**Kick-off: 400 mm surface drifting buoy, lower unit**

Coastal current researchers want an unpowered spherical buoy that follows the surface water. It reports position and water temperature by satellite, with a 433 MHz radio for close range. We build 200 a year. The upper shell, tether and drogue exist; this project covers everything else.

**Must fit**
- Upper shell, 3 kg: 24 x M5 on a 444 mm circle, with a spigot 425 mm across and 5 mm high that presses the seal. Inside, its dome is 390 mm wide at the seal and 220 mm high above it.
- Tether: stainless M10 eye bolt to DIN 580, 17 mm shank. It pulls 22 N at rest and 500 N in a snatch.
- Our chargers: 11.1 V nominal.

**Targets**
- Passes a 520 mm hatch; under 15 kg without the upper shell, so one person can lift it.
- Stands unaided on a flat floor, open, for radio tests, and returns upright from a 20 degree knock.
- Floats with the hull joint above still water, and stays dry when a wave pushes it 2 m under.
- Measures water of 0 to 35 °C to 0.005 °C, at least 50 mm below the surface.
- Reports hourly for three years.
- Can be isolated and recharged on the bench without dismantling the electronics.
- Gas from a failing power source must not raise the closed hull above 0.2 bar.
- Lives in salt water and sun.

**Cost**
Hull and mechanical parts: 450 euros a set. Tooling: 15,000 euros in all.

**Resources**
We have an assembly and electronics bench and a small machine shop. Local suppliers offer moulding, casting, forging, sheet work, machining, welding, plastics forming, printing, foam cutting and coating.

# The design

**1. What the sea and the floor ask**

The worst load is the 500 N snatch. On an open unit of about 11 kg (an estimate until weighed) it gives 500 / 11 = 45 m/s², and I use that for everything inside. Two metres of water give 0.02 MPa.

Afloat, shell and tether pull bring the load to 11 + 3 + 2.2 = 16.2 kg, or 15.8 litres of seawater. Heights below are from the floor.

**2. A round bottom with its weight low**

The bottom has a radius of 185 mm and runs into a flatter flank, 400 mm across at the top. Feet would keep it upright on a floor, but they would catch the tether. I let a low centre of gravity do the work.

The battery alone is not enough. With 3.5 kg of ballast at about 30 mm, the centre of gravity is estimated at 123 mm, 62 mm under the centre of the round. Without it: (11 x 123 - 3.5 x 30) / 7.5 = 166 mm, only 19 mm under. Lead would sit lower, but it would creep under the keel nut. Cast iron holds that force and takes threads.

**3. A formed bowl and a separate rim**

An injection mould for a 400 mm bowl would take more than the whole tooling budget. Vacuum forming needs one simple tool. ABS sheet of 15 mm, stretched 2.4 times, leaves a mean wall of 6.3 mm. The sheet's outer 1 mm is ASA against the sun, about 0.4 mm once formed. A hollow tool shapes the outside, where the seals lie.

A flange formed in one with the bowl loses. The holes for the deck's inserts reach 15 mm below the seal's ledge and the bolt land stands 5 mm above it. That is 20 mm, more than the sheet has. So the rim is routed from ABS plate, 460 mm across and 30 mm high, and cemented on. The bowl's edge is milled to 3.5 mm and enters a 3.7 mm groove by 12 mm. The bond area is 2 x π x 395 x 12 = 30,000 mm².

**4. Four openings, all with face seals**

- Hull joint: 4 mm EPDM cord in a groove 3.1 mm deep, squeezed 22%. The land's 425.4 mm bore centres the spigot.
- Keel and probe: 3 mm cord in 2.3 mm grooves, squeezed 23%. The wall is faced to 4 mm, the height of a steel shoulder on each fitting. Nut force then passes through metal and cannot creep the ABS.
- Relief valve under the rim: M12 x 1.5, opens at 0.1 bar. Its port also serves for leak testing.

**5. The keel joint**

A 316 stainless bolt holds the ballast and takes the tether's eye in a blind thread, so the hull has no leak path there. At 80 N m its M20 nut gives 80 / (0.2 x 0.020) = 20 kN. The weakest section, thread root less the tether hole, is 180 mm²: 111 MPa, or about 130 with the tightening twist. Annealed 316 yields at about 205. The snatch reaches the bowl through the ballast's broad, bedded underside.

**6. Power held in foam**

A lithium polymer pack of 11.1 V and 32 Ah holds 355 Wh. In a snatch it pushes with 2.05 x 45 = 92 N. It sits on foam in a 9 mm pocket of the ballast, under an aluminium plate whose four padded skirts hold its sides. Straps would press on the soft case along narrow lines.

**7. Reading the sea and not the hull**

The thermistor lies wholly inside a 6 mm steel tip in the water. Fine nickel leads carry little heat to it, and a foam cap covers the fitting inside. A sensor bonded inside the wall would need no hole, but it would read ABS.

The probe sits low in a dimple, its tip 14 mm inside the round. Its end is 185 - 171 x cos 56° = 89 mm up. The open unit floats to about 160 mm, so the tip is some 70 mm deep.

**8. Electronics on one lift-out deck**

Laid flat, the 140 mm deep logger and the 164 mm controller would take 304 of the deck's 390 mm. A second deck would hide the lower boards. I tilt the logger to 62° and the controller to 37°. The logger then covers 66 mm of deck, and the terminal blocks are reached from above.

The deck is 5 mm routed ABS on six M4 screws. Stand, struts, tray and antenna bridge are laser-cut and bent 5052 aluminium, which needs no tools of its own. The cable hood has a socket wall, bosses and a capacitor collar in one piece, so it is printed in nylon powder.

**9. Leads and the folding whip**

Battery, probe and switch leads rise through an open 24 mm notch in the deck's edge, so the deck lifts off with nothing to unthread. The battery lead is clipped twice and ends in a screwed GX12 plug at the hood. Unscrewed, the pack is isolated and can be charged. A 4 A fuse sits in the pack.

Nothing is driven. The bought whip has a friction hinge that must hold 0.014 x 9.81 x 0.075 = 0.01 N m at rest with the whip level, and nearly five times that in a snatch.

**Bought**
- Battery, fuse, connectors, thermistor, reed switch, relief valve
- Satellite modem, radio module, three antennas, capacitor, desiccant
- O-rings, inserts, pillars, clips, screws
- Self-adhesive steel trim weights

**Making**
- Bowl: vacuum formed from ASA-capped ABS; edge and ports milled
- Rim and deck: routed ABS; the rim painted outside, with seal faces and groove masked
- Keel bolt and probe sheath: turned 316, the bolt's flats milled
- Ballast: sand-cast iron, machined and painted
- Clamp, stand, struts, tray, bridge: laser-cut, bent
- Hood: nylon powder printed
- Foam: die-cut or laser-cut
- Antenna spacer: laser-cut acetal
- Boards: assembled, then varnished against dew

**Assembly**
1. Fit the inserts to the rim. Turn it over, add reed switch and valve, fill the groove with cement and set the bowl in. Once it has set, brush the rim's paint over the joint.
2. Pot the probe; fit probe and keel bolt with their seals.
3. Bed the ballast, tighten the keel nut, stick on the foam cap.
4. Fit posts, foam, battery and clamp; clip the leads; insert the fuse.
5. Build the deck on the bench.
6. Lay the leads over the rim at the notch, lower the deck and screw it down.
7. Plug in, clip the battery lead, balance the unit with the trim weights, lay in the main seal and test under open sky.
8. Lean the whip over before closing.

For service, unplug the leads, open the battery lead's clip on the deck and remove six screws.

**Check against the brief**
- Upper shell's bolts and spigot: met, with 24 holes on 444 mm and a 425.4 mm bore, 5 mm deep.
- Room in the dome: met only with the whip leaned. It then ends 199 mm above the deck, where an elliptical dome leaves about 215; upright it reaches 214 mm, too high where it stands.
- Tether: met. The eye's 17 mm shank has a thread 22 mm deep; 500 N adds little to the bolt's 20 kN.
- 11.1 V: met by the pack; the chargers need a matching GX12 socket.
- Hatch: met, 460 mm.
- Mass: about 11 kg by estimate; to be weighed.
- Standing and returning from 20°: to be tested. The weak points are near 5°, where the hull leaves the keel's flat, and near 13°, where it passes from the keel head's edge to the bowl's. The righting lever falls to about 1.4 mm at the first, or 0.15 N m, so a centre of gravity that far off the axis could leave it leaning after a knock. By the parts' estimated masses it would lie some 1.5 mm toward the logger. So 100 g of steel weights are stuck to the deck's opposite edge, where they shift it by 0.1 x 172 / 11 = 1.6 mm. A balance test of each unit sets their final number and place.
- Joint above water: met by calculation. The waterline is near 205 mm and the seal at 255 mm.
- Dry at 2 m: to be leak tested. Wall stress is low: 0.02 x 185 / (2 x 4) = 0.5 MPa. Buckling governs: a fifth of 1.2 x 2,200 x (4 / 280)² is 0.1 MPa, five times the load. The first bowls must be measured for walls under 4 mm.
- Probe depth: met in still water, about 70 mm open and 115 mm in service; a steep roll can lift it above 50 mm for a moment, which stays open until the thermistor moves down the tether.
- 0.005 °C: missed in a sunlit calm, and otherwise to be tested in a bath. In such a calm a warm hull may shift the reading by up to an estimated 0.04 °C. The thermistor must move down the tether, clear of water the hull warms; the distance has to be tested, and its lead laid slack, or snatches will strain it.
- Three years: missed. 355 Wh over 26,300 reports is 49 J each, under 3 s of sending at 17 W, before sleep current and self-discharge. The pack must grow, sized from measured sending, sleep and self-discharge, with the new cells low enough not to raise the centre of gravity. The 15 kg limit leaves them under 4 kg, and each added kilogram sinks the hull about 8 mm.
- Isolating and charging: met at the hood.
- Gas pressure: missed if the pack burns, though the valve is set to 0.1 bar. Some 100 litres of gas can come within a minute, and the valve's 3 mm passage lets out about 1 litre a second. The hull needs a wide flap that opens outward below 0.2 bar, sized from the larger pack's gas rate.
- Salt and sun: to be tested. Bare ABS grows brittle in sunlight, so the bowl's sheet has an ASA cap and the rim a UV-blocking paint. Vapour passes ABS, so the desiccant will saturate and dew must be expected. Varnish protects the boards. Seawater trapped under the seals can pit 316, so keel bolt and sheath need an exposure test or a more resistant alloy.
- Cost: not costed. Forming, routing, bent sheet and printing keep the tools few, but neither 450 euros a set nor 15,000 for tooling is shown. Both need quotes before release.

Two more points are unsolved: the probe tip clears flat ground by only a few millimetres, so a stone can reach it, and it needs a guard. The position antenna is tilted with its board and loses some sky on one side; its reception must be tested, and the patch laid level if that falls short.

Flap, larger pack, moved thermistor and probe guard are not yet in the model that follows. The flap must be there before a hull is closed over a battery, and the other three before the series is released.

design.py (build123d, millimetres) builds the pieces and their assembly, and ends with product, the parts list, where each made piece names the folder of its shop programs. Its other words: bodies: what moves as one, the first standing still; joins: how the copies of a body hold; joints: a tree, each at 0 in the pose drawn; holds_by: the pair that keeps a setting, or hand, or load; rocks: how it rocks; cables: drawn only; order: each copy with the way it comes from, and how far; show: about six seconds of the product at work; spins: how it spins; carries: the load of its use; yearly: how many are made in a year; spec: the ratings, loads, sizes and flows of such a product. Part 1 of 2:

FILE: design.py
"""Spherical surface drifting buoy, standing open for its radio test: hull, keel, battery, probe, deck and electronics."""
from math import asin, cos, degrees, radians, sin, sqrt, tan

from build123d import *


UP = (Align.CENTER, Align.CENTER, Align.MIN)
DOWN = (Align.CENTER, Align.CENTER, Align.MAX)
M3_D, M3_PITCH, M4_D, M4_PITCH = 3, 0.5, 4, 0.7
M3_WASHER, M4_WASHER, M6_WASHER = (3.2, 7, 0.5), (4.3, 9, 0.8), (6.4, 12, 1.6)  # ISO 7089: bore, outside, thickness
M12_WASHER = (13, 37, 3)  # ISO 7093
M3_CLEAR, M4_CLEAR, M5_CLEAR, M6_CLEAR = 3.4, 4.5, 5.5, 6.6
LEAD_IN = 0.5

# Bowl: a round bottom that runs into a flatter flank
BALL_D = 400
BOTTOM_R = 185
FLANK_R = 280
BOWL_H = 242
BOWL_DRAFT = 1.5
BOWL_WALL = 6.3  # the mean that 15 mm sheet gives in this draw
KEEL_SEAT_Z = 7.5  # flat at the pole
PROBE_ANGLE = 56  # from the pole, toward -x
PROBE_SEAT_R = 152  # floor of the dimple that guards the probe, from the bottom's centre
DIMPLE_D, DIMPLE_SLOPE, DIMPLE_FLOOR_R, DIMPLE_RIM_R = 50, 30, 15, 15

# Ports: the wall is faced from inside to the height of a steel shoulder, which takes the nut's force past the ABS.
# A wall that forms a third under its mean still cleans up
SEAT_T, PORT_PLAY, FACE_CORNER_R = 4, 0.2, 2
KEEL_HOLE_D, KEEL_FACE_D = 36, 100
PROBE_HOLE_D, PROBE_FACE_D = 16, 68
KEEL_SEAL_BORE, PROBE_SEAL_BORE, PORT_CORD = 48, 20, 3
PORT_GROOVE_W, PORT_GROOVE_H = 4, 2.3  # face groove for a 3 mm O-ring, squeezed 23%

# Lap joint: the bowl's edge is milled inside and out, and stands in the ring's groove with a film of ABS cement all round
LAP_D, LAP_T, LAP_H, CEMENT_T = 395, 3.5, 12.5, 0.1

# Flange ring: the bolts stand in a raised land, 24 x M5 on PCD 444; the upper shell's spigot centres in it and presses the seal on the ledge inside
RIM_D = 460
RIM_H, LAND_H = 25, 5  # under and over the ledge
RIM_EDGE_R = 3
DECK_Z = 255
RING_BORE = 362
BOLT_PCD, BOLT_COUNT = 444, 24
SEAL_D = 420
SEAL_BORE, SEAL_CORD = 415, 4  # the ring lies against the groove's inner wall, where the sea presses it
SEAL_GROOVE_W, SEAL_GROOVE_H = 5.4, 3.1  # face groove for a 4 mm O-ring, squeezed 22%
LAND_BORE = SEAL_D + SEAL_GROOVE_W
BOWL_GROOVE_W, BOWL_GROOVE_H = LAP_T + 2 * CEMENT_T, BOWL_H + CEMENT_T - (DECK_Z - RIM_H)

# Relief valve under the rim, between two bolts; its M12 x 1.5 port also serves for the closed hull's leak test
VALVE_R, VALVE_ANGLE = 214, 172.5
VALVE_D, VALVE_PITCH, VALVE_STUD_L, VALVE_THREAD_DEPTH, VALVE_DRILL_DEPTH = 12, 1.5, 10, 12.5, 18
VALVE_FLANGE_D, VALVE_FLANGE_T, VALVE_AF, VALVE_H, VALVE_BORE = 20, 3, 14, 12, 5
VALVE_SEAL_BORE, VALVE_CORD, VALVE_GROOVE_W, VALVE_GROOVE_H = 14, 1.5, 2, 1.15
VENT_D, VENT_H = 3, 16  # from the ring's bore to the port, over the bowl's groove

# Deck
DECK_D = 390
DECK_T = 5
DECK_PLAY = 0.6
DECK_SCREW_PCD, DECK_SCREW_COUNT = 376, 6
DECK_SINK_D = 9.2  # for ISO 10642 M4
M4_INSERT_D, M4_INSERT_L, M4_INSERT_HOLE = 5.6, 8, 10
M3_INSERT_D, M3_INSERT_L, M3_INSERT_HOLE = 4, 6, 7.5
NOTCH_ANGLE, NOTCH_R, NOTCH_W = 188, 170, 24  # open to the edge: it passes the hull's leads, and a finger to lift the deck
TRIM, TRIM_XY = (16, 100, 8), (172, 0)  # steel weights opposite the logger; a balance test sets their final number and place

# P-clips: the battery lead's on deck and clamp plate, the probe lead's on the clamp plate
BATTERY_LEAD_D, PROBE_LEAD_D = 5, 3
CLIP_W, CLIP_T, CLIP_HOLE_D, CLIP_REACH = 10, 1.2, 4.4, 8  # reach: from the screw to the lead's side
CLIP_LEGS_H = 2 * CLIP_T + 0.2
CLIP_BORES = (BATTERY_LEAD_D, BATTERY_LEAD_D, PROBE_LEAD_D)
HEEL_CLIP, CLAMP_CLIPS = (118, 4), [(-58, 63), (-58, -63)]

# Keel bolt: its shoulder seats on the ballast, its nut takes 80 N m, and its blind M10 thread the tether's eye
KEEL_HEAD_D, KEEL_HEAD_AF = 64, 60
EYE_SEAT_D, EYE_SHANK_L = 26, 17  # for a stainless DIN 580 M10 eye bolt, which seats on its collar and is set with threadlocker
KEEL_SHOULDER_D = KEEL_HOLE_D - PORT_PLAY
KEEL_D, KEEL_PITCH, KEEL_TOP, KEEL_THREAD_L = 20, 1.5, 38.5, 22.5
TETHER_D, TETHER_PITCH, TAP_RUN_OUT = 10, 1.5, 5  # the tap's lead of three pitches lies wholly beyond the eye's shank
TETHER_DEPTH = EYE_SHANK_L + TAP_RUN_OUT
TETHER_DRILL_DEPTH = TETHER_DEPTH + 3 * TETHER_PITCH

# Ballast, battery and clamp
BALLAST_D, BALLAST_W, BALLAST_TOP = 195, 146, 48
BALLAST_BED = 2  # polyurethane between ballast and bowl
BALLAST_DRAFT = 1.5
BALLAST_SEAT_Z = KEEL_SEAT_Z + SEAT_T
BALLAST_BORE = 21
NUT_WELL_D, NUT_WELL_Z = 48, 18.5
BATTERY = (150, 100, 62)
BATTERY_R = 7
BATTERY_OUTLET = (-60, BATTERY[1] / 2, 36)  # where its lead leaves the pack
FUSE, FUSE_BLADE, FUSE_PITCH = (10.9, 3.6, 8.8), (2.8, 0.8, 7.5), 8.1  # ISO 8820-3 mini blade fuse
FUSE_Y, FUSE_H, FUSE_GRIP = 37, 45, 0.06  # its socket in the pack
FRAME_W, PAD_T, PAD_SQUEEZE = 5, 5, 1.5  # self-adhesive foam under, over and round the pack
PAD, PAD_R = (BATTERY[0] + 2 * FRAME_W, BATTERY[1] + 2 * FRAME_W), BATTERY_R + FRAME_W
WALL_PAD, WALL_PAD_R = (56, 50, 8), 3  # the same foam, between the pack and each of the clamp's four skirts
POCKET_H, POCKET_CHAMFER = 9, 1
POST_X, POST_Y, POST_H = 42, 62, 60
POST_D, POST_PITCH = 6, 1
POST = (POST_D, POST_PITCH, 10, POST_H, 10)  # thread, pitch, across flats, height, stud
POST_THREAD_DEPTH, POST_DRILL_DEPTH = 12, 15
CLAMP, CLAMP_R = (PAD[0], 146, 3), 20
SKIRT_W, SKIRT_H, SKIRT_R, SKIRT_RELIEF = 60, 57, 3, 3
SKIRT_SPANS = [size + 2 * SKIRT_R for size in PAD]  # inside, along x and y
POCKET_Z = BALLAST_TOP - POCKET_H
BATTERY_Z = POCKET_Z + PAD_T - PAD_SQUEEZE
CLAMP_Z = BALLAST_TOP + POST_H

# Temperature probe, M12 x 1.5: its washer seats on its shoulder, and its nut takes 15 N m
PROBE_D, PROBE_PITCH, PROBE_NECK_L, PROBE_THREAD_L = 12, 1.5, 15, 8.5
PROBE_SHOULDER_D = PROBE_HOLE_D - PORT_PLAY
PROBE_AF, PROBE_HEX_H = 32, 5
SHEATH_D, SHEATH_L, SHEATH_BORE, SHEATH_TIP, NECK_BORE = 6, 14, 3.2, 1, 5
THERMISTOR_D, THERMISTOR_L = 3, 8  # wholly in the wetted tip, bedded and potted in epoxy
TAIL_D, TAIL_L = 1.5, 12  # its fine nickel leads, sleeved: they conduct little heat from the cable's copper
THERMISTOR_Z = SHEATH_TIP - SHEATH_L - PROBE_HEX_H
SPLICE_Z = THERMISTOR_Z + THERMISTOR_L + TAIL_L

# Probe cap: two collars and a lid of self-adhesive closed-cell foam shut washer, nut and neck off from the hull's air
CAP_D, CAP_BORE, CAP_HOLE_D, CAP_T, CAP_COLLARS = 58, M12_WASHER[1] + 1, 4.5, 6, 2
CAP_TOP = SEAT_T + (CAP_COLLARS + 1) * CAP_T

# Reed switch under the ring, worked through the wall by a magnet
REED, REED_R, REED_ANGLE = (10, 24, 6), 185, 202

# Boards
BOARD_T, BOARD_HOLE_D = 1.6, 3.2
PILLAR_AF = 5.5
SHORT_PILLAR, PILLAR, LONG_PILLAR = 10, 20, 25
MODEM_GAP = 12  # its pillars: header bar and socket stay 1 apart, and the pins enter by 5
PILLAR_THREAD = {SHORT_PILLAR: 5, MODEM_GAP: 6, PILLAR: 10, LONG_PILLAR: 8}
STUD_PILLAR = (M3_D, M3_PITCH, PILLAR_AF, SHORT_PILLAR, 6)

# Round controller board on its stand
CONTROLLER_D, CONTROLLER_TILT = 164, 37
CONTROLLER_XY, CONTROLLER_Z = (6, -123), 54
CONTROLLER_HOLES = [(-49, -6), (69, 24), (28, -46), (-4, 72)]
BATTERY_TERMINAL, MODEM_TERMINAL, CONVERTER_TERMINAL = (-38, 58), (-22, 68), (-18, 48)
SPARE_TERMINAL, REED_SOCKET, LOGGER_SOCKET, RADIO_SOCKET = (48, -18), (-45, -50), (-72, 0), (30, 26)
PATCH_XY, PATCH_W, PATCH_T, PATCH_BASE_T = (-7, -47), 32, 6, 5
PATCH_FEED, PATCH_FEED_D, PATCH_FEED_H = (0, 3), 3, 0.8
STAND_X, STAND_W, STAND_T, STAND_R = 9, 56, 3, 4
STAND_PEAK, STAND_LEAN = 97, 16  # up the slope from the board's centre; the back leans in
STAND_FRONT, STAND_REAR = -16, 77  # ends of the two feet
STAND_FEET = [(STAND_X + x, y) for x in (-18, 18) for y in (STAND_FRONT - 7, STAND_REAR - 6)]
STAND_ARMS, STAND_ARM_W, STAND_ARM_R = CONTROLLER_HOLES[:2], 22, 9
DESICCANT_D, DESICCANT_L, DESICCANT_RIM, DESICCANT_HOLE_D, DESICCANT_UP = 42, 20, 46, 40, 37

# Oblong logger board on two struts, with the satellite modem under it
LOGGER, LOGGER_T = (186, 140), 2
LOGGER_TILT, LOGGER_TURN = 62, 255
STRUT_X, STRUT_HEEL = 85, 124
STRUT_W, STRUT_T, STRUT_R, STRUT_LEG, STRUT_FOOT = 18, 6, 9, 140, 72
STRUT_FOOT_HOLES = (36, 63)  # from the heel
LOGGER_ROWS = (-6, 62)
LOGGER_HOLES = [(x, y) for x in (-STRUT_X, STRUT_X) for y in LOGGER_ROWS]
MODEM, MODEM_XY, MODEM_SHIELD = (60, 72), (-42, 22), (42, 46, 6)
MODEM_HOLES = [(x, y) for x in (-25, 25) for y in (-31, 31)]
MODEM_HEADER, MODEM_SOCKET, MODEM_COAX = (25, 0), (-8, -30), (10, -29)
MODEM_SOCKET_H, MODEM_COAX_H = 8, 6
HEADER_PITCH, HEADER_W, HEADER_BAR_H, HEADER_PIN, HEADER_PIN_L = 2.54, 2.5, 2.54, 0.64, 6  # the modem's standard 1 x 4 pin header
HEADER_SOCKET_H, HEADER_SLOT, HEADER_SLOT_DEPTH = 8.5, 0.9, 6.5  # its sprung socket under the logger
HEADER_PINS = [(0, HEADER_PITCH * (k - 1.5)) for k in range(4)]
LINK_SOCKET, PROBE_SOCKET = (-10, 64), (84, 24)

# Radio carrier on its tray
TRAY, TRAY_XY, TRAY_H, TRAY_T, TRAY_R = (92, 128), (114, 9), 12, 1.5, 1.5
TRAY_RELIEF = 4.5
CARRIER = (90, 120)
CARRIER_HOLES = [(x, y) for x in (-37, 37) for y in (-54, 54)]
RADIO, RADIO_XY, RADIO_LEGS_H, RADIO_ROW, RADIO_SHIELD = (36, 54), (-6, 12), 11, 15.24, (32, 48, 11)
POWER_TERMINAL, DATA_TERMINAL = (-10, -54), (24, 50)
JACK_XY, JACK_W, JACK_AXIS_H, JACK_L = (-30, 16), 7, 6.4, 14
SMA_D, SMA_PITCH, SMA_DEPTH = 6.35, 0.706, 6  # SMA, 1/4-36

# Whip
WHIP_L, WHIP_D, WHIP_LEAN = 185, 13, 24
KNUCKLE_L, KNUCKLE_D, TONGUE_W, WHIP_PIN_D = 18, 12, 5, 3
WHIP_PLUG_L, WHIP_PLUG_D = 11, 10

# Step-down converter board
CONVERTER, CONVERTER_R, CONVERTER_ANGLE = (64, 36), 160, -37
CONVERTER_HOLES = [(x, y) for x in (-28, 28) for y in (-14, 14)]
CONVERTER_IN, CONVERTER_OUT = (-27, 0), (27, 0)

# Puck antenna on its bridge
BRIDGE, BRIDGE_XY, BRIDGE_T, BRIDGE_R, BRIDGE_LEG = (62, 72), (21, 135), 2, 2, 26
BRIDGE_HOLES = [(x, y) for x in (-26, 26) for y in (-24.5, 24.5)]
SPACER_D, SPACER_T = 65, 6
PUCK_D, PUCK_H, PUCK_EDGE_R = 64, 20, 5
PUCK_STUD_D, PUCK_STUD_L, PUCK_HOLE_D, PUCK_NUT_T = 12, 12, 12.5, 2  # M12 x 1

# Cable hood, with the battery's socket and the collar for the modem's reservoir capacitor
HOOD, HOOD_XY, HOOD_WALL, HOOD_R = (42, 84, 48), (4, 1), 2, 5
HOOD_SLOT, HOOD_SLOT_Y = (10, 26), -9
CAPACITOR_D, CAPACITOR_H, CAPACITOR_XY, COLLAR_H = 30, 50, (-44, 9), 14
LUG_Y, LUG_H = 5, 5
COLLAR_FOOT, COLLAR_WEB = (CAPACITOR_XY[0] - 22, CAPACITOR_XY[1]), 14
HOOD_FEET, HOOD_BOSS_D = [(0, -36), (0, 36), COLLAR_FOOT], 10

# GX12 connector in the hood's wall: its plug is unscrewed to isolate the pack, and then fits the charger
GX_Y, GX_Z, GX_HOLE_D = -25, 24, 12.2
GX_D, GX_PITCH, GX_FRONT, GX_BACK, GX_BORE, GX_FLANGE_D, GX_FLANGE_T = 12, 1, 9.5, 6.5, 9.6, 15, 2
GX_PIN_PITCH, GX_CUP_D, GX_CUP_L = 5.4, 1.5, 3.5
GX_PLUG_Z, GX_PLUG_L, GX_SLEEVE_D, GX_BODY_D, GX_BODY_L, GX_TAIL_D = 1, 34, 9.3, 13, 23, 9
GX_RING_D, GX_RING_Z, GX_RING_L = 15, 3.5, 8.6

# Places
FLANK_CENTRE = Vector(BALL_D / 2 - FLANK_R, BOTTOM_R + sqrt((FLANK_R - BOTTOM_R) ** 2 - (FLANK_R - BALL_D / 2) ** 2))
KEEL_RIM_Z = BOTTOM_R - sqrt(BOTTOM_R ** 2 - (KEEL_HEAD_D / 2) ** 2)
FLIP = Rot(180, 0, 0)
ON_DECK = Pos(0, 0, DECK_Z)
UNDER_DECK = Pos(0, 0, DECK_Z - DECK_T)
AT_PROBE = Pos(0, 0, BOTTOM_R) * Rot(0, PROBE_ANGLE, 0) * Pos(0, 0, -PROBE_SEAT_R)  # on the outer seat, z inward
AT_REED = Rot(0, 0, REED_ANGLE) * Pos(REED_R, 0, DECK_Z - RIM_H)
AT_STAND = ON_DECK * Pos(*CONTROLLER_XY)
STAND_SLOPE = Pos(0, 0, CONTROLLER_Z) * Rot(CONTROLLER_TILT, 0, 0)
STAND_PLATE = STAND_SLOPE * Pos(0, 0, -SHORT_PILLAR)
AT_CONTROLLER = AT_STAND * STAND_SLOPE
AT_HEEL = ON_DECK * Rot(0, 0, LOGGER_TURN) * Pos(0, -STRUT_HEEL)
AT_LOGGER = AT_HEEL * Rot(LOGGER_TILT, 0, 0) * Pos(0, LOGGER[1] / 2, PILLAR)
AT_MODEM = AT_LOGGER * Pos(*MODEM_XY, -MODEM_GAP)
AT_TRAY = ON_DECK * Pos(*TRAY_XY)
AT_CARRIER = AT_TRAY * Pos(0, 0, TRAY_T + PILLAR)
AT_JACK = AT_CARRIER * Pos(*JACK_XY, BOARD_T)
AT_KNUCKLE = AT_JACK * Pos(SMA_DEPTH - JACK_L - WHIP_PLUG_L - KNUCKLE_L, 0, JACK_AXIS_H)
AT_CONVERTER = ON_DECK * Rot(0, 0, CONVERTER_ANGLE) * Pos(CONVERTER_R, 0, SHORT_PILLAR) * Rot(0, 0, 90)
AT_BRIDGE = ON_DECK * Pos(*BRIDGE_XY, LONG_PILLAR)
AT_HOOD = ON_DECK * Pos(*HOOD_XY)
AT_CAPACITOR = AT_HOOD * Pos(*CAPACITOR_XY, HOOD_WALL)
AT_SOCKET = AT_HOOD * Pos(HOOD_WALL - HOOD[0] / 2, GX_Y, GX_Z) * Rot(0, -90, 0)  # on the wall's inner face, z outward
AT_PLUG = AT_SOCKET * Pos(0, 0, GX_PLUG_Z)
AT_BATTERY = Pos(0, 0, BATTERY_Z)
AT_FUSE = Pos(BATTERY[0] / 2, FUSE_Y, FUSE_H) * Rot(0, 90, 0)  # on the pack, z outward
AT_VALVE = Rot(0, 0, VALVE_ANGLE) * Pos(VALVE_R, 0, -RIM_H)  # under the ring, x outward
AT_NOTCH = Rot(0, 0, NOTCH_ANGLE) * Pos(NOTCH_R, 0)  # on the deck, x outward
AT_CLIPS = [AT_HEEL * Pos(*HEEL_CLIP), *[Pos(*p, CLAMP_Z + CLAMP[2]) for p in CLAMP_CLIPS]]  # at their screws
AT_WALL_PADS = [Pos(0, 0, CLAMP_Z - SKIRT_H + 1 + WALL_PAD[1] / 2) * Rot(0, 0, 90 * k) * Pos(0, -BATTERY[1 - k % 2] / 2) * Rot(90, 0, 0) for k in range(4)]
POSTS = [(x, y) for x in (-POST_X, POST_X) for y in (-POST_Y, POST_Y)]
DECK_SCREWS = [(p.position.X, p.position.Y) for p in PolarLocations(DECK_SCREW_PCD / 2, DECK_SCREW_COUNT)]

# The stand's middle line, as (y, z): front foot, toe, peak, heel, rear foot
PEAK = (STAND_PLATE * Pos(0, STAND_PEAK, -STAND_T / 2)).position
TOE_Y, HEEL_Y = (PEAK.Y - (PEAK.Z - STAND_T / 2) * tan(radians(lean)) for lean in (90 - CONTROLLER_TILT, STAND_LEAN))
STAND_LINE = [(STAND_FRONT, STAND_T / 2), (TOE_Y, STAND_T / 2), (PEAK.Y, PEAK.Z), (HEEL_Y, STAND_T / 2), (STAND_REAR, STAND_T / 2)]
STAND_BACK = Pos(STAND_X, HEEL_Y, STAND_T / 2) * Rot(90 - STAND_LEAN, 0, 0) * Pos(0, DESICCANT_UP, -STAND_T / 2)  # at the desiccant, z inward


def on_deck(place, points):
    """Where points of a placed piece lie on the deck."""
    return [tuple((place * Pos(*p)).position)[:2] for p in points]


FEET = {"hood": on_deck(AT_HOOD, HOOD_FEET), "stand": on_deck(AT_STAND, STAND_FEET),
        "struts": on_deck(AT_HEEL, [(x, y) for x in (-STRUT_X, STRUT_X) for y in STRUT_FOOT_HOLES]), "tray": on_deck(AT_TRAY, CARRIER_HOLES),
        "converter": on_deck(AT_CONVERTER, CONVERTER_HOLES), "bridge": on_deck(AT_BRIDGE, BRIDGE_HOLES)}
DECK_HOLES = sum(FEET.values(), [])
DECK_CLIP, = on_deck(AT_HEEL, [HEEL_CLIP])


# ---------------------------------------------------------------- hull

def dimple(inset):
    """The hollow round the probe, inset from the bowl's outer face; its floor is z = inset."""
    floor_r, depth = DIMPLE_D / 2 + inset * tan(radians(DIMPLE_SLOPE / 2)), 2 * (BOTTOM_R - PROBE_SEAT_R)
    with BuildPart() as hollow:
        with Locations((0, 0, inset)):
            Cone(floor_r + depth / tan(radians(DIMPLE_SLOPE)), floor_r, depth, align=DOWN)
        fillet(hollow.edges().group_by(Axis.Z)[-1], DIMPLE_FLOOR_R + inset)
    return hollow.part


def band(bore, width, height):
    """A ring of oblong section, standing on z = 0."""
    return washer(bore, bore + 2 * width, height)


def bowl_form(inset, top):
    """The solid bowl, inset from its outer face, up to the height top."""
    bottom_centre = Vector(0, BOTTOM_R)
    bottom_r, flank_r, seat_z = BOTTOM_R - inset, FLANK_R - inset, KEEL_SEAT_Z + inset
    seat = Vector(sqrt(bottom_r ** 2 - (BOTTOM_R - seat_z) ** 2), seat_z)
    knee = bottom_centre + (bottom_centre - FLANK_CENTRE).normalized() * bottom_r
    shoulder = FLANK_CENTRE + Vector(cos(radians(BOWL_DRAFT)), -sin(radians(BOWL_DRAFT))) * flank_r
    edge = Vector(shoulder.X + (top - shoulder.Y) * tan(radians(BOWL_DRAFT)), top)
    hollow = AT_PROBE * Rot(0, 0, 180) * dimple(inset)
    with BuildPart() as form:
        with BuildSketch(Plane.XZ):
            with BuildLine():
                RadiusArc(seat, knee, -bottom_r)
                RadiusArc(knee, shoulder, -flank_r)
                Polyline(shoulder, edge, (0, top), (0, seat_z), seat)
            make_face()
        revolve(axis=Axis.Z)
        add(hollow, mode=Mode.SUBTRACT)
        fillet(form.edges(Select.NEW), DIMPLE_RIM_R - inset)
    return form.part


def spot_face(d):
    with BuildPart() as cut:
        Cylinder(d / 2, BOWL_WALL, align=UP)
        fillet(cut.edges().group_by(Axis.Z)[0], FACE_CORNER_R)
    return cut.part


def make_bowl():
    outside, inside = bowl_form(0, BOWL_H), bowl_form(BOWL_WALL, BOWL_H + 1)
    ports = [(Pos(0, 0, KEEL_SEAT_Z), KEEL_HOLE_D, spot_face(KEEL_FACE_D)), (AT_PROBE, PROBE_HOLE_D, spot_face(PROBE_FACE_D))]
    with BuildPart() as bowl:
        add(outside)
        add(inside, mode=Mode.SUBTRACT)
        with BuildSketch(Plane.XZ):
            with Locations((LAP_D / 2, BOWL_H)):
                Rectangle(3 * BOWL_WALL, LAP_H, align=(Align.CENTER, Align.MAX))
                Rectangle(LAP_T, LAP_H, align=(Align.CENTER, Align.MAX), mode=Mode.SUBTRACT)
        revolve(axis=Axis.Z, mode=Mode.SUBTRACT)
        chamfer(bowl.edges().group_by(Axis.Z)[-1], LEAD_IN)
        for seat, hole_d, face in ports:
            with Locations(seat * Pos(0, 0, SEAT_T)):
                add(face, mode=Mode.SUBTRACT)
                Cylinder(hole_d / 2, BOWL_WALL, align=DOWN, mode=Mode.SUBTRACT)
    return bowl.part


def make_flange_ring():
    """The ledge is z = 0."""
    with BuildPart() as ring:
        with Locations((0, 0, LAND_H)):
            Cylinder(RIM_D / 2, RIM_H + LAND_H, align=DOWN)
        fillet(ring.edges().filter_by(GeomType.CIRCLE), RIM_EDGE_R)
        Cylinder(LAND_BORE / 2, LAND_H, align=UP, mode=Mode.SUBTRACT)
        chamfer(ring.faces().sort_by(Axis.Z)[-1].inner_wires()[0].edges(), LEAD_IN)
        Hole(RING_BORE / 2)
        Cylinder((DECK_D + DECK_PLAY) / 2, DECK_T, align=DOWN, mode=Mode.SUBTRACT)
        with BuildSketch():
            Circle((SEAL_D + SEAL_GROOVE_W) / 2)
            Circle((SEAL_D - SEAL_GROOVE_W) / 2, mode=Mode.SUBTRACT)
        extrude(amount=-SEAL_GROOVE_H, mode=Mode.SUBTRACT)
        with BuildSketch(Plane.XY.offset(-RIM_H)):
            Circle((LAP_D + BOWL_GROOVE_W) / 2)
            Circle((LAP_D - BOWL_GROOVE_W) / 2, mode=Mode.SUBTRACT)
        extrude(amount=BOWL_GROOVE_H, mode=Mode.SUBTRACT)
        chamfer(ring.edges(Select.LAST).group_by(Axis.Z)[0], LEAD_IN)
        with Locations(AT_VALVE):
            Cylinder(VALVE_D / 2, VALVE_THREAD_DEPTH, align=UP, mode=Mode.SUBTRACT)
            Cylinder((VALVE_D - VALVE_PITCH) / 2, VALVE_DRILL_DEPTH, align=UP, mode=Mode.SUBTRACT)
        with Locations(AT_VALVE * Pos(0, 0, VENT_H) * Rot(0, -90, 0)):
            Cylinder(VENT_D / 2, VALVE_R - RING_BORE / 2 + 1, align=UP, mode=Mode.SUBTRACT)
        with PolarLocations(BOLT_PCD / 2, BOLT_COUNT):
            Hole(M5_CLEAR / 2)
        with Locations(*[(x, y, -DECK_T) for x, y in DECK_SCREWS]):
            Cylinder(M4_INSERT_D / 2, M4_INSERT_HOLE, align=DOWN, mode=Mode.SUBTRACT)
    return ring.part


def make_deck():
    """The top face is z = 0."""
    with BuildPart() as deck:
        Cylinder(DECK_D / 2, DECK_T, align=DOWN)
        with Locations(*DECK_SCREWS):
            CounterSinkHole(M4_CLEAR / 2, DECK_SINK_D / 2, counter_sink_angle=90)
        with Locations(*DECK_HOLES):
            Hole(M3_CLEAR / 2)
        with Locations(DECK_CLIP):
            Hole(M4_INSERT_D / 2)
        with BuildSketch():
            with Locations(AT_NOTCH * Pos(NOTCH_W, 0)):
                SlotCenterToCenter(2 * NOTCH_W, NOTCH_W)
        extrude(amount=-DECK_T, mode=Mode.SUBTRACT)
    return deck.part


def make_keel_bolt():
    """The head's crown continues the bowl's round bottom; the buoy stands on the flat at its pole."""
    rim, shoulder, groove = KEEL_HEAD_D / 2, KEEL_SHOULDER_D / 2, band(KEEL_SEAL_BORE, PORT_GROOVE_W, PORT_GROOVE_H)
    with BuildPart() as bolt:
        with BuildSketch(Plane.XZ):
            with BuildLine():
                crown = RadiusArc((EYE_SEAT_D / 2, 0), (rim, KEEL_RIM_Z), -BOTTOM_R)
                Polyline(crown @ 1, (rim, KEEL_SEAT_Z), (shoulder, KEEL_SEAT_Z), (shoulder, BALLAST_SEAT_Z - LEAD_IN), (shoulder - LEAD_IN, BALLAST_SEAT_Z),
                         (KEEL_D / 2, BALLAST_SEAT_Z), (KEEL_D / 2, KEEL_TOP - 1), (KEEL_D / 2 - 1, KEEL_TOP), (0, KEEL_TOP), (0, 0), crown @ 0)
            make_face()
        revolve(axis=Axis.Z)
        add(Pos(0, 0, KEEL_SEAT_Z - PORT_GROOVE_H) * groove, mode=Mode.SUBTRACT)
        Box(KEEL_HEAD_D, KEEL_HEAD_AF, KEEL_TOP, align=UP, mode=Mode.INTERSECT)
        Cylinder(TETHER_D / 2, TETHER_DEPTH, align=UP, mode=Mode.SUBTRACT)
        Cylinder((TETHER_D - TETHER_PITCH) / 2, TETHER_DRILL_DEPTH, align=UP, mode=Mode.SUBTRACT)
    return bolt.part


def ballast_blank(stock=0):
    """The ballast as cast, with stock on the seat and the top face."""
    under_r, rim, seat_z = BOTTOM_R - BOWL_WALL - BALLAST_BED, BALLAST_D / 2, BALLAST_SEAT_Z - stock
    shoulder = Vector(rim, BOTTOM_R - sqrt(under_r ** 2 - rim ** 2))
    top, draft = BALLAST_TOP + stock, tan(radians(BALLAST_DRAFT))
    with BuildPart() as blank:
        with BuildSketch(Plane.XZ):
            with BuildLine():
                belly = RadiusArc((sqrt(under_r ** 2 - (BOTTOM_R - seat_z) ** 2), seat_z), shoulder, -under_r)
                Polyline(shoulder, (rim + (top - shoulder.Y) * draft, top), (0, top), (0, seat_z), belly @ 0)
            make_face()
        revolve(axis=Axis.Z)
        with BuildSketch(Plane.YZ):
            low, high = (BALLAST_W / 2 + (z - BALLAST_TOP) * draft for z in (0, top))
            Polygon((-low, 0), (low, 0), (high, top), (-high, top), align=None)
        extrude(amount=BALLAST_D, both=True, mode=Mode.INTERSECT)
    return blank.part


def make_ballast():
    blank = ballast_blank()
    with BuildPart() as ballast:
        add(blank)
        with BuildSketch(Plane.XY.offset(POCKET_Z)):
            RectangleRounded(*PAD, PAD_R)
        extrude(amount=POCKET_H, mode=Mode.SUBTRACT)
        chamfer(ballast.faces().sort_by(Axis.Z)[-1].inner_wires()[0].edges(), POCKET_CHAMFER)
        with Locations((0, 0, POCKET_Z)):
            CounterBoreHole(BALLAST_BORE / 2, NUT_WELL_D / 2, POCKET_Z - NUT_WELL_Z)
        with Locations(*[(x, y, BALLAST_TOP) for x, y in POSTS]):
            Cylinder(POST_D / 2, POST_THREAD_DEPTH, align=DOWN, mode=Mode.SUBTRACT)
            Cylinder((POST_D - POST_PITCH) / 2, POST_DRILL_DEPTH, align=DOWN, mode=Mode.SUBTRACT)
    return ballast.part


def make_battery_pad():
    with BuildPart() as pad:
        with BuildSketch():
            RectangleRounded(*PAD, PAD_R)
        extrude(amount=PAD_T)
    return pad.part


def make_battery_frame():
    """Keeps the pack's sides off the iron."""
    with BuildPart() as frame:
        with BuildSketch():
            RectangleRounded(*PAD, PAD_R)
            RectangleRounded(*BATTERY[:2], BATTERY_R, mode=Mode.SUBTRACT)
        extrude(amount=PAD_T)
    return frame.part


def make_wall_pad():
    with BuildPart() as pad:
        with BuildSketch():
            RectangleRounded(*WALL_PAD[:2], WALL_PAD_R)
        extrude(amount=WALL_PAD[2])
    return pad.part


def make_clamp_plate():
    """The underside is z = 0; four skirts hang down round the pack, to just above the ballast."""
    thickness = CLAMP[2]
    ends, sides = (channel(span + 2 * thickness, SKIRT_H + thickness, thickness, SKIRT_R) for span in SKIRT_SPANS)
    with BuildPart() as plate:
        with BuildSketch():
            RectangleRounded(CLAMP[0], CLAMP[1], CLAMP_R)
            with Locations((0, -CLAMP[1] / 2), (0, CLAMP[1] / 2)):
                Rectangle(SKIRT_W + 2 * SKIRT_RELIEF, CLAMP[1] - PAD[1], mode=Mode.SUBTRACT)
            with Locations(*POSTS):
                Circle(M6_CLEAR / 2, mode=Mode.SUBTRACT)
            with Locations(*CLAMP_CLIPS):
                Circle(M4_D / 2, mode=Mode.SUBTRACT)
        extrude(amount=thickness)
        extrude(Plane((0, 0, thickness), x_dir=(1, 0, 0), z_dir=(0, 1, 0)) * ends, amount=SKIRT_W / 2, both=True)
        extrude(Plane((0, 0, thickness), x_dir=(0, 1, 0), z_dir=(-1, 0, 0)) * sides, amount=SKIRT_W / 2, both=True)
    return plate.part


def make_probe_sheath():
    """The sealing face is z = 0; the tip points to -z."""
    tip, groove = -PROBE_HEX_H - SHEATH_L, band(PROBE_SEAL_BORE, PORT_GROOVE_W, PORT_GROOVE_H)
    with BuildPart() as sheath:
        with BuildSketch():
            RegularPolygon(PROBE_AF / 2, 6, major_radius=False)
        extrude(amount=-PROBE_HEX_H)
        add(Pos(0, 0, -PORT_GROOVE_H) * groove, mode=Mode.SUBTRACT)
        Cylinder(PROBE_SHOULDER_D / 2, SEAT_T, align=UP)
        chamfer(sheath.edges().group_by(Axis.Z)[-1], LEAD_IN / 2)
        Cylinder(PROBE_D / 2, PROBE_NECK_L, align=UP)
        chamfer(sheath.edges().group_by(Axis.Z)[-1], 1)
        Cylinder(SHEATH_D / 2, -tip, align=DOWN)
        chamfer(sheath.edges().group_by(Axis.Z)[0], LEAD_IN)
        Cylinder(NECK_BORE / 2, PROBE_NECK_L, align=UP, mode=Mode.SUBTRACT)
        Cylinder(SHEATH_BORE / 2, -THERMISTOR_Z, align=DOWN, mode=Mode.SUBTRACT)
    return sheath.part


def make_probe_collar():
    return washer(CAP_BORE, CAP_D, CAP_T)


def make_probe_lid():
    return washer(CAP_HOLE_D, CAP_D, CAP_T)


# ---------------------------------------------------------------- carriers on the deck

def make_controller_stand():
    """A strap bent to a gable with two feet; its slope has an arm to each side, and its back a window for the desiccant."""
    with BuildPart() as stand:
        with BuildSketch(Plane.YZ.offset(STAND_X)):
            with BuildLine():
                FilletPolyline(*STAND_LINE, radius=STAND_R + STAND_T / 2)
            trace(line_width=STAND_T)
        extrude(amount=STAND_W / 2, both=True)
        with BuildSketch(Plane(STAND_PLATE)):
            for x, y in STAND_ARMS:
                with Locations(((x + STAND_X) / 2, y)):
                    RectangleRounded(abs(x - STAND_X) + STAND_ARM_W, STAND_ARM_W, STAND_ARM_R)
        extrude(amount=-STAND_T)
        with Locations(*[STAND_PLATE * Pos(*p) for p in CONTROLLER_HOLES]):
            Cylinder(M3_CLEAR / 2, STAND_T, align=DOWN, mode=Mode.SUBTRACT)
        with Locations(*STAND_FEET):
            Cylinder(M3_D / 2, STAND_T, align=UP, mode=Mode.SUBTRACT)
        with Locations(STAND_BACK):
            Cylinder(DESICCANT_HOLE_D / 2, STAND_T, align=UP, mode=Mode.SUBTRACT)
    return stand.part


def make_logger_strut():
    """The heel, where the outer faces would meet, is the origin; the foot runs along +y."""
    along = Vector(cos(radians(LOGGER_TILT)), sin(radians(LOGGER_TILT)))
    inward = Vector(along.Y, -along.X)
    crook = Vector(STRUT_T / tan(radians(LOGGER_TILT / 2)), STRUT_T)
    with BuildPart() as strut:
        with BuildSketch(Plane.YZ) as side:
            Polygon((0, 0), (STRUT_FOOT, 0), (STRUT_FOOT, STRUT_T), crook, along * STRUT_LEG + inward * STRUT_T, along * STRUT_LEG, align=None)
            fillet(side.vertices().sort_by_distance(crook)[0], STRUT_R)
            fillet(side.vertices().sort_by(Axis.X)[0], STRUT_R + STRUT_T)
        extrude(amount=STRUT_W / 2, both=True)
        with Locations(*[(0, y) for y in STRUT_FOOT_HOLES]):
            Cylinder(M3_D / 2, STRUT_T, align=UP, mode=Mode.SUBTRACT)
        with Locations(*[Rot(LOGGER_TILT, 0, 0) * Pos(0, LOGGER[1] / 2 + y) for y in LOGGER_ROWS]):
            Cylinder(M3_CLEAR / 2, STRUT_T, align=DOWN, mode=Mode.SUBTRACT)
    return strut.part


def channel(width, height, thickness, radius):
    """The section of a bent U, standing on y = 0."""
    with BuildSketch() as section:
        with Locations((0, height)):
            RectangleRounded(width, 2 * height, radius + thickness)
            RectangleRounded(width - 2 * thickness, 2 * (height - thickness), radius, mode=Mode.SUBTRACT)
        Rectangle(width, height, align=(Align.CENTER, Align.MIN), mode=Mode.INTERSECT)
    return section.sketch


def make_radio_tray():
    across, along = (channel(width, TRAY_H, TRAY_T, TRAY_R) for width in TRAY)
    with BuildPart() as tray:
        extrude(Plane.XZ * across, amount=TRAY[1] / 2 - TRAY_RELIEF, both=True)
        extrude(Plane.YZ * along, amount=TRAY[0] / 2 - TRAY_RELIEF, both=True)
        with Locations(*CARRIER_HOLES):
            Hole(M3_CLEAR / 2)
    return tray.part


def make_antenna_bridge():
    """The underside of the top is z = 0."""
    section = channel(BRIDGE[1], BRIDGE_LEG, BRIDGE_T, BRIDGE_R)
    with BuildPart() as bridge:
        extrude(Plane((0, 0, BRIDGE_T), x_dir=(0, 1, 0), z_dir=(-1, 0, 0)) * section, amount=BRIDGE[0] / 2, both=True)
        Hole(PUCK_HOLE_D / 2)
        with Locations(*BRIDGE_HOLES):
            Hole(M3_CLEAR / 2)
    return bridge.part


def make_antenna_spacer():
    with BuildPart() as spacer:
        Cylinder(SPACER_D / 2, SPACER_T, align=UP)
        Hole(PUCK_HOLE_D / 2)
    return spacer.part


def make_cable_hood():
    with BuildPart() as hood:
        with BuildSketch():
            RectangleRounded(HOOD[0], HOOD[1], HOOD_R)
        extrude(amount=HOOD[2])
        fillet(hood.edges().group_by(Axis.Z)[-1], HOOD_WALL)
        with BuildSketch():
            RectangleRounded(HOOD[0] - 2 * HOOD_WALL, HOOD[1] - 2 * HOOD_WALL, HOOD_R - HOOD_WALL)
        extrude(amount=HOOD[2] - HOOD_WALL, mode=Mode.SUBTRACT)
        with BuildSketch(Plane.XY.offset(HOOD[2])):
            with Locations((0, HOOD_SLOT_Y)):
                SlotOverall(HOOD_SLOT[1], HOOD_SLOT[0], rotation=90)
        extrude(amount=-HOOD_WALL, mode=Mode.SUBTRACT)
        with BuildSketch():
            with Locations(*HOOD_FEET):
                Circle(HOOD_BOSS_D / 2)
            with Locations(CAPACITOR_XY):
                Circle(CAPACITOR_D / 2 + 3)
                Rectangle(-CAPACITOR_XY[0] - HOOD[0] / 2 + 1, COLLAR_WEB, align=(Align.MIN, Align.CENTER))
        extrude(amount=COLLAR_H)
        with Locations((*CAPACITOR_XY, HOOD_WALL)):
            Cylinder(CAPACITOR_D / 2 + 0.3, COLLAR_H, align=UP, mode=Mode.SUBTRACT)
        with Locations(*HOOD_FEET):
            Cylinder(M3_INSERT_D / 2, M3_INSERT_HOLE, align=UP, mode=Mode.SUBTRACT)
        with Locations(AT_HOOD.inverse() * AT_SOCKET):
            Cylinder(GX_HOLE_D / 2, HOOD_WALL, align=UP, mode=Mode.SUBTRACT)
    return hood.part


# ---------------------------------------------------------------- circuit boards

def oblong_board(size, thickness, holes):
    with BuildPart() as board:
        with BuildSketch():
            Rectangle(*size)
            with Locations(*holes):
                Circle(BOARD_HOLE_D / 2, mode=Mode.SUBTRACT)
        extrude(amount=thickness)
    return board.part


def make_controller_board():
    with BuildPart() as board:
        Cylinder(CONTROLLER_D / 2, BOARD_T, align=UP)
        with Locations(*CONTROLLER_HOLES):
            Hole(BOARD_HOLE_D / 2)
    return board.part


MODEM_PILLARS = [(MODEM_XY[0] + x, MODEM_XY[1] + y) for x, y in MODEM_HOLES]


def make_logger_board():
    return oblong_board(LOGGER, LOGGER_T, LOGGER_HOLES + MODEM_PILLARS)


def make_radio_board():
    return oblong_board(CARRIER, BOARD_T, CARRIER_HOLES)


def make_converter_board():
    return oblong_board(CONVERTER, BOARD_T, CONVERTER_HOLES)


# ---------------------------------------------------------------- bought units

def block(size, radius, align=UP):
    """A case with rounded upright edges."""
    with BuildPart() as case:
        Box(*size, align=align)
        fillet(case.edges().filter_by(Axis.Z), radius)
    return case.part


def make_battery_fuse(less=0):
    """The blades point to -z."""
    with BuildPart() as fuse:
        Box(*FUSE, align=UP)
        chamfer(fuse.edges().group_by(Axis.Z)[-1], LEAD_IN)
        with Locations((-FUSE_PITCH / 2, 0), (FUSE_PITCH / 2, 0)):
            Box(FUSE_BLADE[0] - less, FUSE_BLADE[1] - less, FUSE_BLADE[2], align=DOWN)
    return fuse.part


def make_battery():
    socket = make_battery_fuse(FUSE_GRIP)
    with BuildPart() as pack:
        Box(*BATTERY, align=UP)
        fillet(pack.edges().filter_by(Axis.Z), BATTERY_R)
        fillet(pack.edges().filter_by(Plane.XY), 1.5)
        add(AT_FUSE * socket, mode=Mode.SUBTRACT)
    return pack.part


def make_battery_socket():
    """The flange's face is z = 0; the plug comes from +z. Key and pins are left undrawn"""
    with BuildPart() as socket:
        Cylinder(GX_D / 2, GX_FRONT, align=UP)
        chamfer(socket.edges().group_by(Axis.Z)[-1], LEAD_IN)
        Cylinder(GX_D / 2, GX_BACK, align=DOWN)
        Cylinder(GX_FLANGE_D / 2, GX_FLANGE_T, align=DOWN)
        with Locations((0, 0, GX_PLUG_Z)):
            Cylinder(GX_BORE / 2, GX_FRONT, align=UP, mode=Mode.SUBTRACT)
        with Locations(*[(0, k * GX_PIN_PITCH / 2, -GX_BACK) for k in (-1, 1)]):
            Cylinder(GX_CUP_D / 2, GX_CUP_L, align=DOWN)  # solder cups
    return socket.part


def make_battery_plug():
    """The front end is z = 0: a sleeve with the shrouded contacts, the screwed ring, the body and the cable's clamp."""
    ring_top, socket_end = GX_RING_Z + GX_RING_L, GX_FRONT - GX_PLUG_Z + 0.2
    with BuildPart() as plug:
        with BuildSketch(Plane.XZ):
            Polygon((0, 0), (GX_SLEEVE_D / 2, 0), (GX_SLEEVE_D / 2, socket_end), (GX_D / 2, socket_end), (GX_D / 2, GX_RING_Z), (GX_RING_D / 2, GX_RING_Z),
                    (GX_RING_D / 2, ring_top), (GX_BODY_D / 2, ring_top), (GX_BODY_D / 2, GX_BODY_L), (GX_TAIL_D / 2, GX_BODY_L + 3),
                    (GX_TAIL_D / 2, GX_PLUG_L), (0, GX_PLUG_L), align=None)
        revolve(axis=Axis.Z)
    return plug.part


def make_relief_valve():
    """The sealing face is z = 0; the sprung poppet under the hexagon cap is left undrawn."""
    groove = band(VALVE_SEAL_BORE, VALVE_GROOVE_W, VALVE_GROOVE_H)
    with BuildPart() as valve:
        with BuildSketch():
            RegularPolygon(VALVE_AF / 2, 6, major_radius=False)
        extrude(amount=-VALVE_H)
        Cylinder(VALVE_FLANGE_D / 2, VALVE_FLANGE_T, align=DOWN)
        Cylinder(VALVE_D / 2, VALVE_STUD_L, align=UP)
        chamfer(valve.edges().group_by(Axis.Z)[-1], 1)
        add(Pos(0, 0, -VALVE_GROOVE_H) * groove, mode=Mode.SUBTRACT)
        Cylinder(VALVE_BORE / 2, VALVE_STUD_L, align=UP, mode=Mode.SUBTRACT)
    return valve.part


def make_patch_antenna():
    ceramic = block((PATCH_W, PATCH_W, PATCH_T), 3)
    with BuildPart() as patch:
        add(ceramic)
        with Locations((*PATCH_FEED, PATCH_T)):
            Cylinder(PATCH_FEED_D / 2, PATCH_FEED_H, align=UP)  # head of the feed pin
        fillet(patch.edges().group_by(Axis.Z)[-1], PATCH_FEED_H / 2)
    return patch.part


def make_thermistor():
    with BuildPart() as cartridge:
        Cylinder(THERMISTOR_D / 2, THERMISTOR_L, align=UP)
        chamfer(cartridge.edges().group_by(Axis.Z)[0], LEAD_IN)
        Cylinder(TAIL_D / 2, THERMISTOR_L + TAIL_L, align=UP)
    return cartridge.part


def make_probe_potting():
    """Epoxy as it sets in the sheath, over the thermistor; it holds the lead clear of the steel."""
    with BuildPart() as resin:
        Cylinder(NECK_BORE / 2, PROBE_NECK_L, align=UP)
        Cylinder(SHEATH_BORE / 2, -THERMISTOR_Z - THERMISTOR_L, align=DOWN)
        with Locations((0, 0, SPLICE_Z)):
            Cylinder(PROBE_LEAD_D / 2, PROBE_NECK_L, align=UP, mode=Mode.SUBTRACT)
            Cylinder(TAIL_D / 2, TAIL_L, align=DOWN, mode=Mode.SUBTRACT)
    return resin.part


def make_desiccant():
    """The breathing face, with its self-adhesive rim, is z = 0."""
    with BuildPart() as can:
        Cylinder(DESICCANT_RIM / 2, 3, align=UP)
        Cylinder(DESICCANT_D / 2, DESICCANT_L, align=UP)
        fillet(can.edges().group_by(Axis.Z)[-1], 1)
    return can.part


def make_capacitor():
    with BuildPart() as can:
        Cylinder(CAPACITOR_D / 2, CAPACITOR_H, align=UP)
        fillet(can.edges().filter_by(GeomType.CIRCLE), 1.5)
        with Locations((0, -LUG_Y, CAPACITOR_H), (0, LUG_Y, CAPACITOR_H)):
            Box(3, 0.8, LUG_H, align=UP)  # solder lugs
    return can.part


def make_modem_card():
    """The face toward the logger is z = 0; its pin header stands in the logger's socket."""
    card = oblong_board(MODEM, -BOARD_T, MODEM_HOLES)
    with BuildPart() as modem:
        add(card)
        with Locations(MODEM_HEADER):
            Box(HEADER_W, len(HEADER_PINS) * HEADER_PITCH, HEADER_BAR_H, align=UP)
            with Locations(*HEADER_PINS):
                Box(HEADER_PIN, HEADER_PIN, HEADER_BAR_H + HEADER_PIN_L, align=UP)
        with Locations((*MODEM_SOCKET, -BOARD_T)):
            Box(12, 6, MODEM_SOCKET_H, align=DOWN)  # supply socket
        with Locations((*MODEM_COAX, -BOARD_T)):
            Box(5, 8, MODEM_COAX_H, align=DOWN)  # MMCX socket
    return modem.part


def make_modem_socket():
    """The contact springs, and the tails that are soldered into the logger, are left undrawn."""
    with BuildPart() as socket:
        Box(HEADER_W, len(HEADER_PINS) * HEADER_PITCH, HEADER_SOCKET_H, align=UP)
        with Locations(*[(*p, HEADER_SOCKET_H) for p in HEADER_PINS]):
            Box(HEADER_SLOT, HEADER_SLOT, HEADER_SLOT_DEPTH, align=DOWN, mode=Mode.SUBTRACT)
    return socket.part


def make_radio_card():
    with BuildPart() as card:
        with Locations((-RADIO_ROW, 0), (RADIO_ROW, 0)):
            Box(2.5, RADIO[1] - 8, RADIO_LEGS_H, align=UP)  # pin headers
        with Locations((0, 0, RADIO_LEGS_H)):
            Box(*RADIO, BOARD_T, align=UP)
    return card.part


def make_puck():
    with BuildPart() as puck:
        Cylinder(PUCK_D / 2, PUCK_H, align=UP)
        fillet(puck.edges().group_by(Axis.Z)[-1], PUCK_EDGE_R)
        Cylinder(PUCK_STUD_D / 2, PUCK_STUD_L, align=DOWN)
    return puck.part


def make_sma_jack():
    with BuildPart() as jack:
        Box(JACK_W, JACK_W, JACK_AXIS_H + JACK_W / 2, align=UP)
        with Locations(Pos(0, 0, JACK_AXIS_H) * Rot(0, -90, 0)):
            Cylinder(SMA_D / 2, JACK_L, align=UP)
    return jack.part


def make_whip_plug():
    """The three parts of the whip have the knuckle's pin as their origin."""
    with BuildPart() as plug:
        with BuildSketch(Plane.YZ.offset(KNUCKLE_L)):
            Circle(WHIP_PLUG_D / 2)
        extrude(amount=WHIP_PLUG_L)
        chamfer(plug.edges().group_by(Axis.X)[-1], 0.6)
        with BuildSketch(Plane.YZ.offset(KNUCKLE_L + WHIP_PLUG_L)):
            Circle(SMA_D / 2)
        extrude(amount=-SMA_DEPTH, mode=Mode.SUBTRACT)
        with BuildSketch(Plane.YZ.offset(KNUCKLE_L)):
            Circle(3)
        extrude(amount=-8)  # the swivel's spigot
    return plug.part


def make_whip_knuckle():
    with BuildPart() as knuckle:
        with BuildSketch(Plane.YZ.offset(WHIP_D / 2)):
            Circle(KNUCKLE_D / 2)
        extrude(amount=KNUCKLE_L - WHIP_D / 2)
        with BuildSketch(Plane.XZ):
            with Locations((2.5, 0)):
                SlotCenterToCenter(5, 9)
        extrude(amount=TONGUE_W / 2, both=True)
        Cylinder(WHIP_PIN_D / 2, WHIP_D - 0.5, rotation=(90, 0, 0))
        with BuildSketch(Plane.YZ.offset(KNUCKLE_L)):
            Circle(3)
        extrude(amount=-8, mode=Mode.SUBTRACT)
    return knuckle.part


def make_whip():
    r = WHIP_D / 2
    with BuildPart() as whip:
        with BuildSketch(Plane.XZ):
            with BuildLine():
                RadiusArc((0, -r), (r, 0), -r)
                Polyline((r, 0), (r, 60), (5.8, 105), (4.2, 125), (3.5, WHIP_L - 2), (2, WHIP_L), (0, WHIP_L), (0, -r))
            make_face()
        revolve(axis=Axis.Z)
        Box(2 * WHIP_D, TONGUE_W, WHIP_D, mode=Mode.SUBTRACT)
        Cylinder(WHIP_PIN_D / 2, 2 * WHIP_D, rotation=(90, 0, 0), mode=Mode.SUBTRACT)
    return whip.part


def make_link_socket():
    """A right-angle shrouded header; its mouth faces +y."""
    with BuildPart() as socket:
        Box(18, 14, 9, align=UP)
        with Locations((0, 7, 4.5)):
            Box(11, 12, 4, mode=Mode.SUBTRACT)
        with Locations((0, 3.5, 6)):
            Box(4, 3, 3, align=UP, mode=Mode.SUBTRACT)  # window for the plug's latch
    return socket.part


def make_link_plug():
    with BuildPart() as plug:
        with Locations((0, 1, 4.5)):
            Box(11, 22, 4, align=(Align.CENTER, Align.MIN, Align.CENTER))
        with BuildSketch(Plane.YZ):
            Polygon((2.5, 6.5), (5, 6.5), (5, 7), align=None)  # latch
        extrude(amount=1.5, both=True)
    return plug.part

# ---------------------------------------------------------------- standard parts

def washer(bore, outside, thickness):
    with BuildPart() as ring:
        Cylinder(outside / 2, thickness, align=UP)
        Hole(bore / 2)
    return ring.part


def hexagon(thread, across_flats, height, depth=None):
    """A nut, or a pillar that is tapped to a depth from each end."""
    depth = depth or height / 2
    with BuildPart() as nut:
        Cylinder(0.59 * across_flats, height, align=UP)
        chamfer(nut.edges().filter_by(GeomType.CIRCLE), min(0.08 * across_flats, height / 4))
        with BuildSketch():
            RegularPolygon(across_flats / 2, 6, major_radius=False, rotation=30)
        extrude(amount=height, mode=Mode.INTERSECT)
        with Locations((0, 0, 0), (0, 0, height - depth)):
            Cylinder(thread / 2, depth, align=UP, mode=Mode.SUBTRACT)
    return nut.part


def make_panel_nut():
    """M12 x 1, 14 across flats; the corners are turned off on the outer face."""
    r, lead, across_flats = PUCK_STUD_D / 2, 0.2, 14
    with BuildPart() as nut:
        with BuildSketch(Plane.XZ):
            Polygon((r + lead, 0), (0.58 * across_flats, 0), (0.58 * across_flats, PUCK_NUT_T - 0.052 * across_flats), (0.49 * across_flats, PUCK_NUT_T),
                    (r + lead, PUCK_NUT_T), (r, PUCK_NUT_T - lead), (r, lead), align=None)
        revolve(axis=Axis.Z)
        with BuildSketch():
            RegularPolygon(across_flats / 2, 6, major_radius=False)
        extrude(amount=PUCK_NUT_T, mode=Mode.INTERSECT)
    return nut.part


def stud_pillar(d, pitch, across_flats, height, stud):
    """A male-female standoff, tapped two diameters deep."""
    with BuildPart() as post:
        Cylinder(0.59 * across_flats, height, align=UP)
        chamfer(post.edges().filter_by(GeomType.CIRCLE), 0.08 * across_flats)
        with BuildSketch():
            RegularPolygon(across_flats / 2, 6, major_radius=False, rotation=30)
        extrude(amount=height, mode=Mode.INTERSECT)
        with Locations((0, 0, height)):
            Cylinder(d / 2, 2 * d, align=DOWN, mode=Mode.SUBTRACT)
        Cylinder(d / 2 - 0.65 * pitch, 1.5 * pitch, align=DOWN)
        with Locations((0, 0, -1.5 * pitch)):
            Cylinder(d / 2, stud - 1.5 * pitch, align=DOWN)
        chamfer(post.edges().group_by(Axis.Z)[0], 0.6 * pitch)
    return post.part


def pan_screw(length, d=M3_D, head_d=5.6, head_h=2.4):
    """ISO 7045."""
    with BuildPart() as screw:
        Cylinder(head_d / 2, head_h, align=UP)
        fillet(screw.edges().group_by(Axis.Z)[-1], head_h / 2)
        with Locations((0, 0, head_h)):
            Box(d, 0.7, 0.6 * head_h, align=DOWN, mode=Mode.SUBTRACT)
            Box(0.7, d, 0.6 * head_h, align=DOWN, mode=Mode.SUBTRACT)
        Cylinder(d / 2, length, align=DOWN)
    return screw.part


def make_deck_screw():
    """ISO 10642 M4 x 12."""
    with BuildPart() as screw:
        Cone(2, 4.48, 2.48, align=DOWN)
        Cylinder(2, 12, align=DOWN)
        with BuildSketch():
            RegularPolygon(1.25, 6, major_radius=False)
        extrude(amount=-1.8, mode=Mode.SUBTRACT)
    return screw.part


def make_clamp_screw():
    """ISO 4762 M6 x 16."""
    with BuildPart() as screw:
        Cylinder(5, 6, align=UP)
        with BuildSketch(Plane.XY.offset(6)):
            RegularPolygon(2.5, 6, major_radius=False)
        extrude(amount=-3.3, mode=Mode.SUBTRACT)
        Cylinder(3, 16, align=DOWN)
    return screw.part


def insert(thread, outside, length):
    with BuildPart() as bush:
        Cylinder(outside / 2, length, align=DOWN)
        Hole(thread / 2)
    return bush.part


def make_p_clip(bore):
    """The screw is at the origin; the cable runs along y."""
    r, bend, end = (bore + CLIP_T) / 2, 1 + CLIP_T / 2, CLIP_W / 2
    reach, axis_h, upper = CLIP_REACH + bore / 2, CLIP_T + bore / 2, CLIP_LEGS_H - CLIP_T / 2
    fall = degrees(asin((axis_h - upper - bend) / (r + bend)))
    knee = (r + bend) * cos(radians(fall)) - reach
    with BuildPart() as clip:
        with BuildLine(Plane.XZ) as path:
            Line((end, CLIP_T / 2), (-reach, CLIP_T / 2))
            CenterArc((-reach, axis_h), r, -90, -270 - fall)
            CenterArc((knee, upper + bend), bend, 180 - fall, 90 + fall)
            Line((knee, upper), (end, upper))
        with BuildSketch(Plane((end, 0, CLIP_T / 2), x_dir=(0, 1, 0), z_dir=(-1, 0, 0))):
            Rectangle(CLIP_W, CLIP_T)
        sweep(path=path.line)
        Cylinder(CLIP_HOLE_D / 2, CLIP_W, mode=Mode.SUBTRACT)
        fillet(clip.edges().filter_by(Axis.Z).group_by(Axis.X)[-1], 0.4 * CLIP_W)
    return clip.part


def o_ring(bore, cord):
    with BuildPart() as seal:
        Torus((bore + cord) / 2, cord / 2)
    return seal.part


if __name__ == "__main__":
    short_screw, long_screw, brass_screw, clip_screw = pan_screw(6), pan_screw(10), pan_screw(6), pan_screw(8, M4_D, 8, 3.1)
    short_pillar, modem_pillar, pillar, long_pillar = (hexagon(3, PILLAR_AF, *sizes) for sizes in PILLAR_THREAD.items())
    small_insert, deck_insert = insert(M3_D, M3_INSERT_D, M3_INSERT_L), insert(M4_D, M4_INSERT_D, M4_INSERT_L)
    deck_screw, clamp_screw, pillar_nut = make_deck_screw(), make_clamp_screw(), hexagon(M3_D, 5.5, 2.4)
    foot_washer, clip_washer, clamp_washer = washer(*M3_WASHER), washer(*M4_WASHER), washer(*M6_WASHER)
    post, controller_pillar = stud_pillar(*POST), stud_pillar(*STUD_PILLAR)
    pad, wall_pad, collar, strut = make_battery_pad(), make_wall_pad(), make_probe_collar(), make_logger_strut()
    battery_clip, panel_nut = make_p_clip(BATTERY_LEAD_D), make_panel_nut()
    assembly = Compound(children=[
        Location() * make_bowl(),  # Bowl-1
        ON_DECK * make_flange_ring(),  # Flange ring-1
        *[UNDER_DECK * Pos(*p) * deck_insert for p in DECK_SCREWS],  # Deck insert
        ON_DECK * Pos(0, 0, SEAL_CORD / 2 - SEAL_GROOVE_H) * o_ring(SEAL_BORE, SEAL_CORD),  # Main seal-1
        ON_DECK * AT_VALVE * make_relief_valve(),  # Relief valve-1
        ON_DECK * AT_VALVE * Pos(0, 0, VALVE_CORD / 2 - VALVE_GROOVE_H) * o_ring(VALVE_SEAL_BORE, VALVE_CORD),  # Valve seal-1
        AT_REED * block(REED, 1, DOWN),  # Reed switch-1
        Location() * make_keel_bolt(),  # Keel bolt-1
        Pos(0, 0, KEEL_SEAT_Z + PORT_CORD / 2 - PORT_GROOVE_H) * o_ring(KEEL_SEAL_BORE, PORT_CORD),  # Keel seal-1
        Location() * make_ballast(),  # Ballast-1
        Pos(0, 0, NUT_WELL_Z) * hexagon(KEEL_D, 30, 18),  # Keel nut-1
        AT_PROBE * make_probe_sheath(),  # Probe sheath-1
        AT_PROBE * Pos(0, 0, THERMISTOR_Z) * make_thermistor(),  # Thermistor-1
        AT_PROBE * make_probe_potting(),  # Probe potting-1
        AT_PROBE * Pos(0, 0, PORT_CORD / 2 - PORT_GROOVE_H) * o_ring(PROBE_SEAL_BORE, PORT_CORD),  # Probe seal-1
        AT_PROBE * Pos(0, 0, SEAT_T) * washer(*M12_WASHER),  # Probe washer-1
        AT_PROBE * Pos(0, 0, SEAT_T + M12_WASHER[2]) * hexagon(PROBE_D, 18, 6),  # Probe nut-1
        *[AT_PROBE * Pos(0, 0, SEAT_T + k * CAP_T) * collar for k in range(CAP_COLLARS)],  # Probe collar
        AT_PROBE * Pos(0, 0, CAP_TOP - CAP_T) * make_probe_lid(),  # Probe lid-1
        *[Pos(*p, BALLAST_TOP) * post for p in POSTS],  # Battery post
        *[Pos(0, 0, z) * pad for z in (POCKET_Z, CLAMP_Z - PAD_T)],  # Battery pad
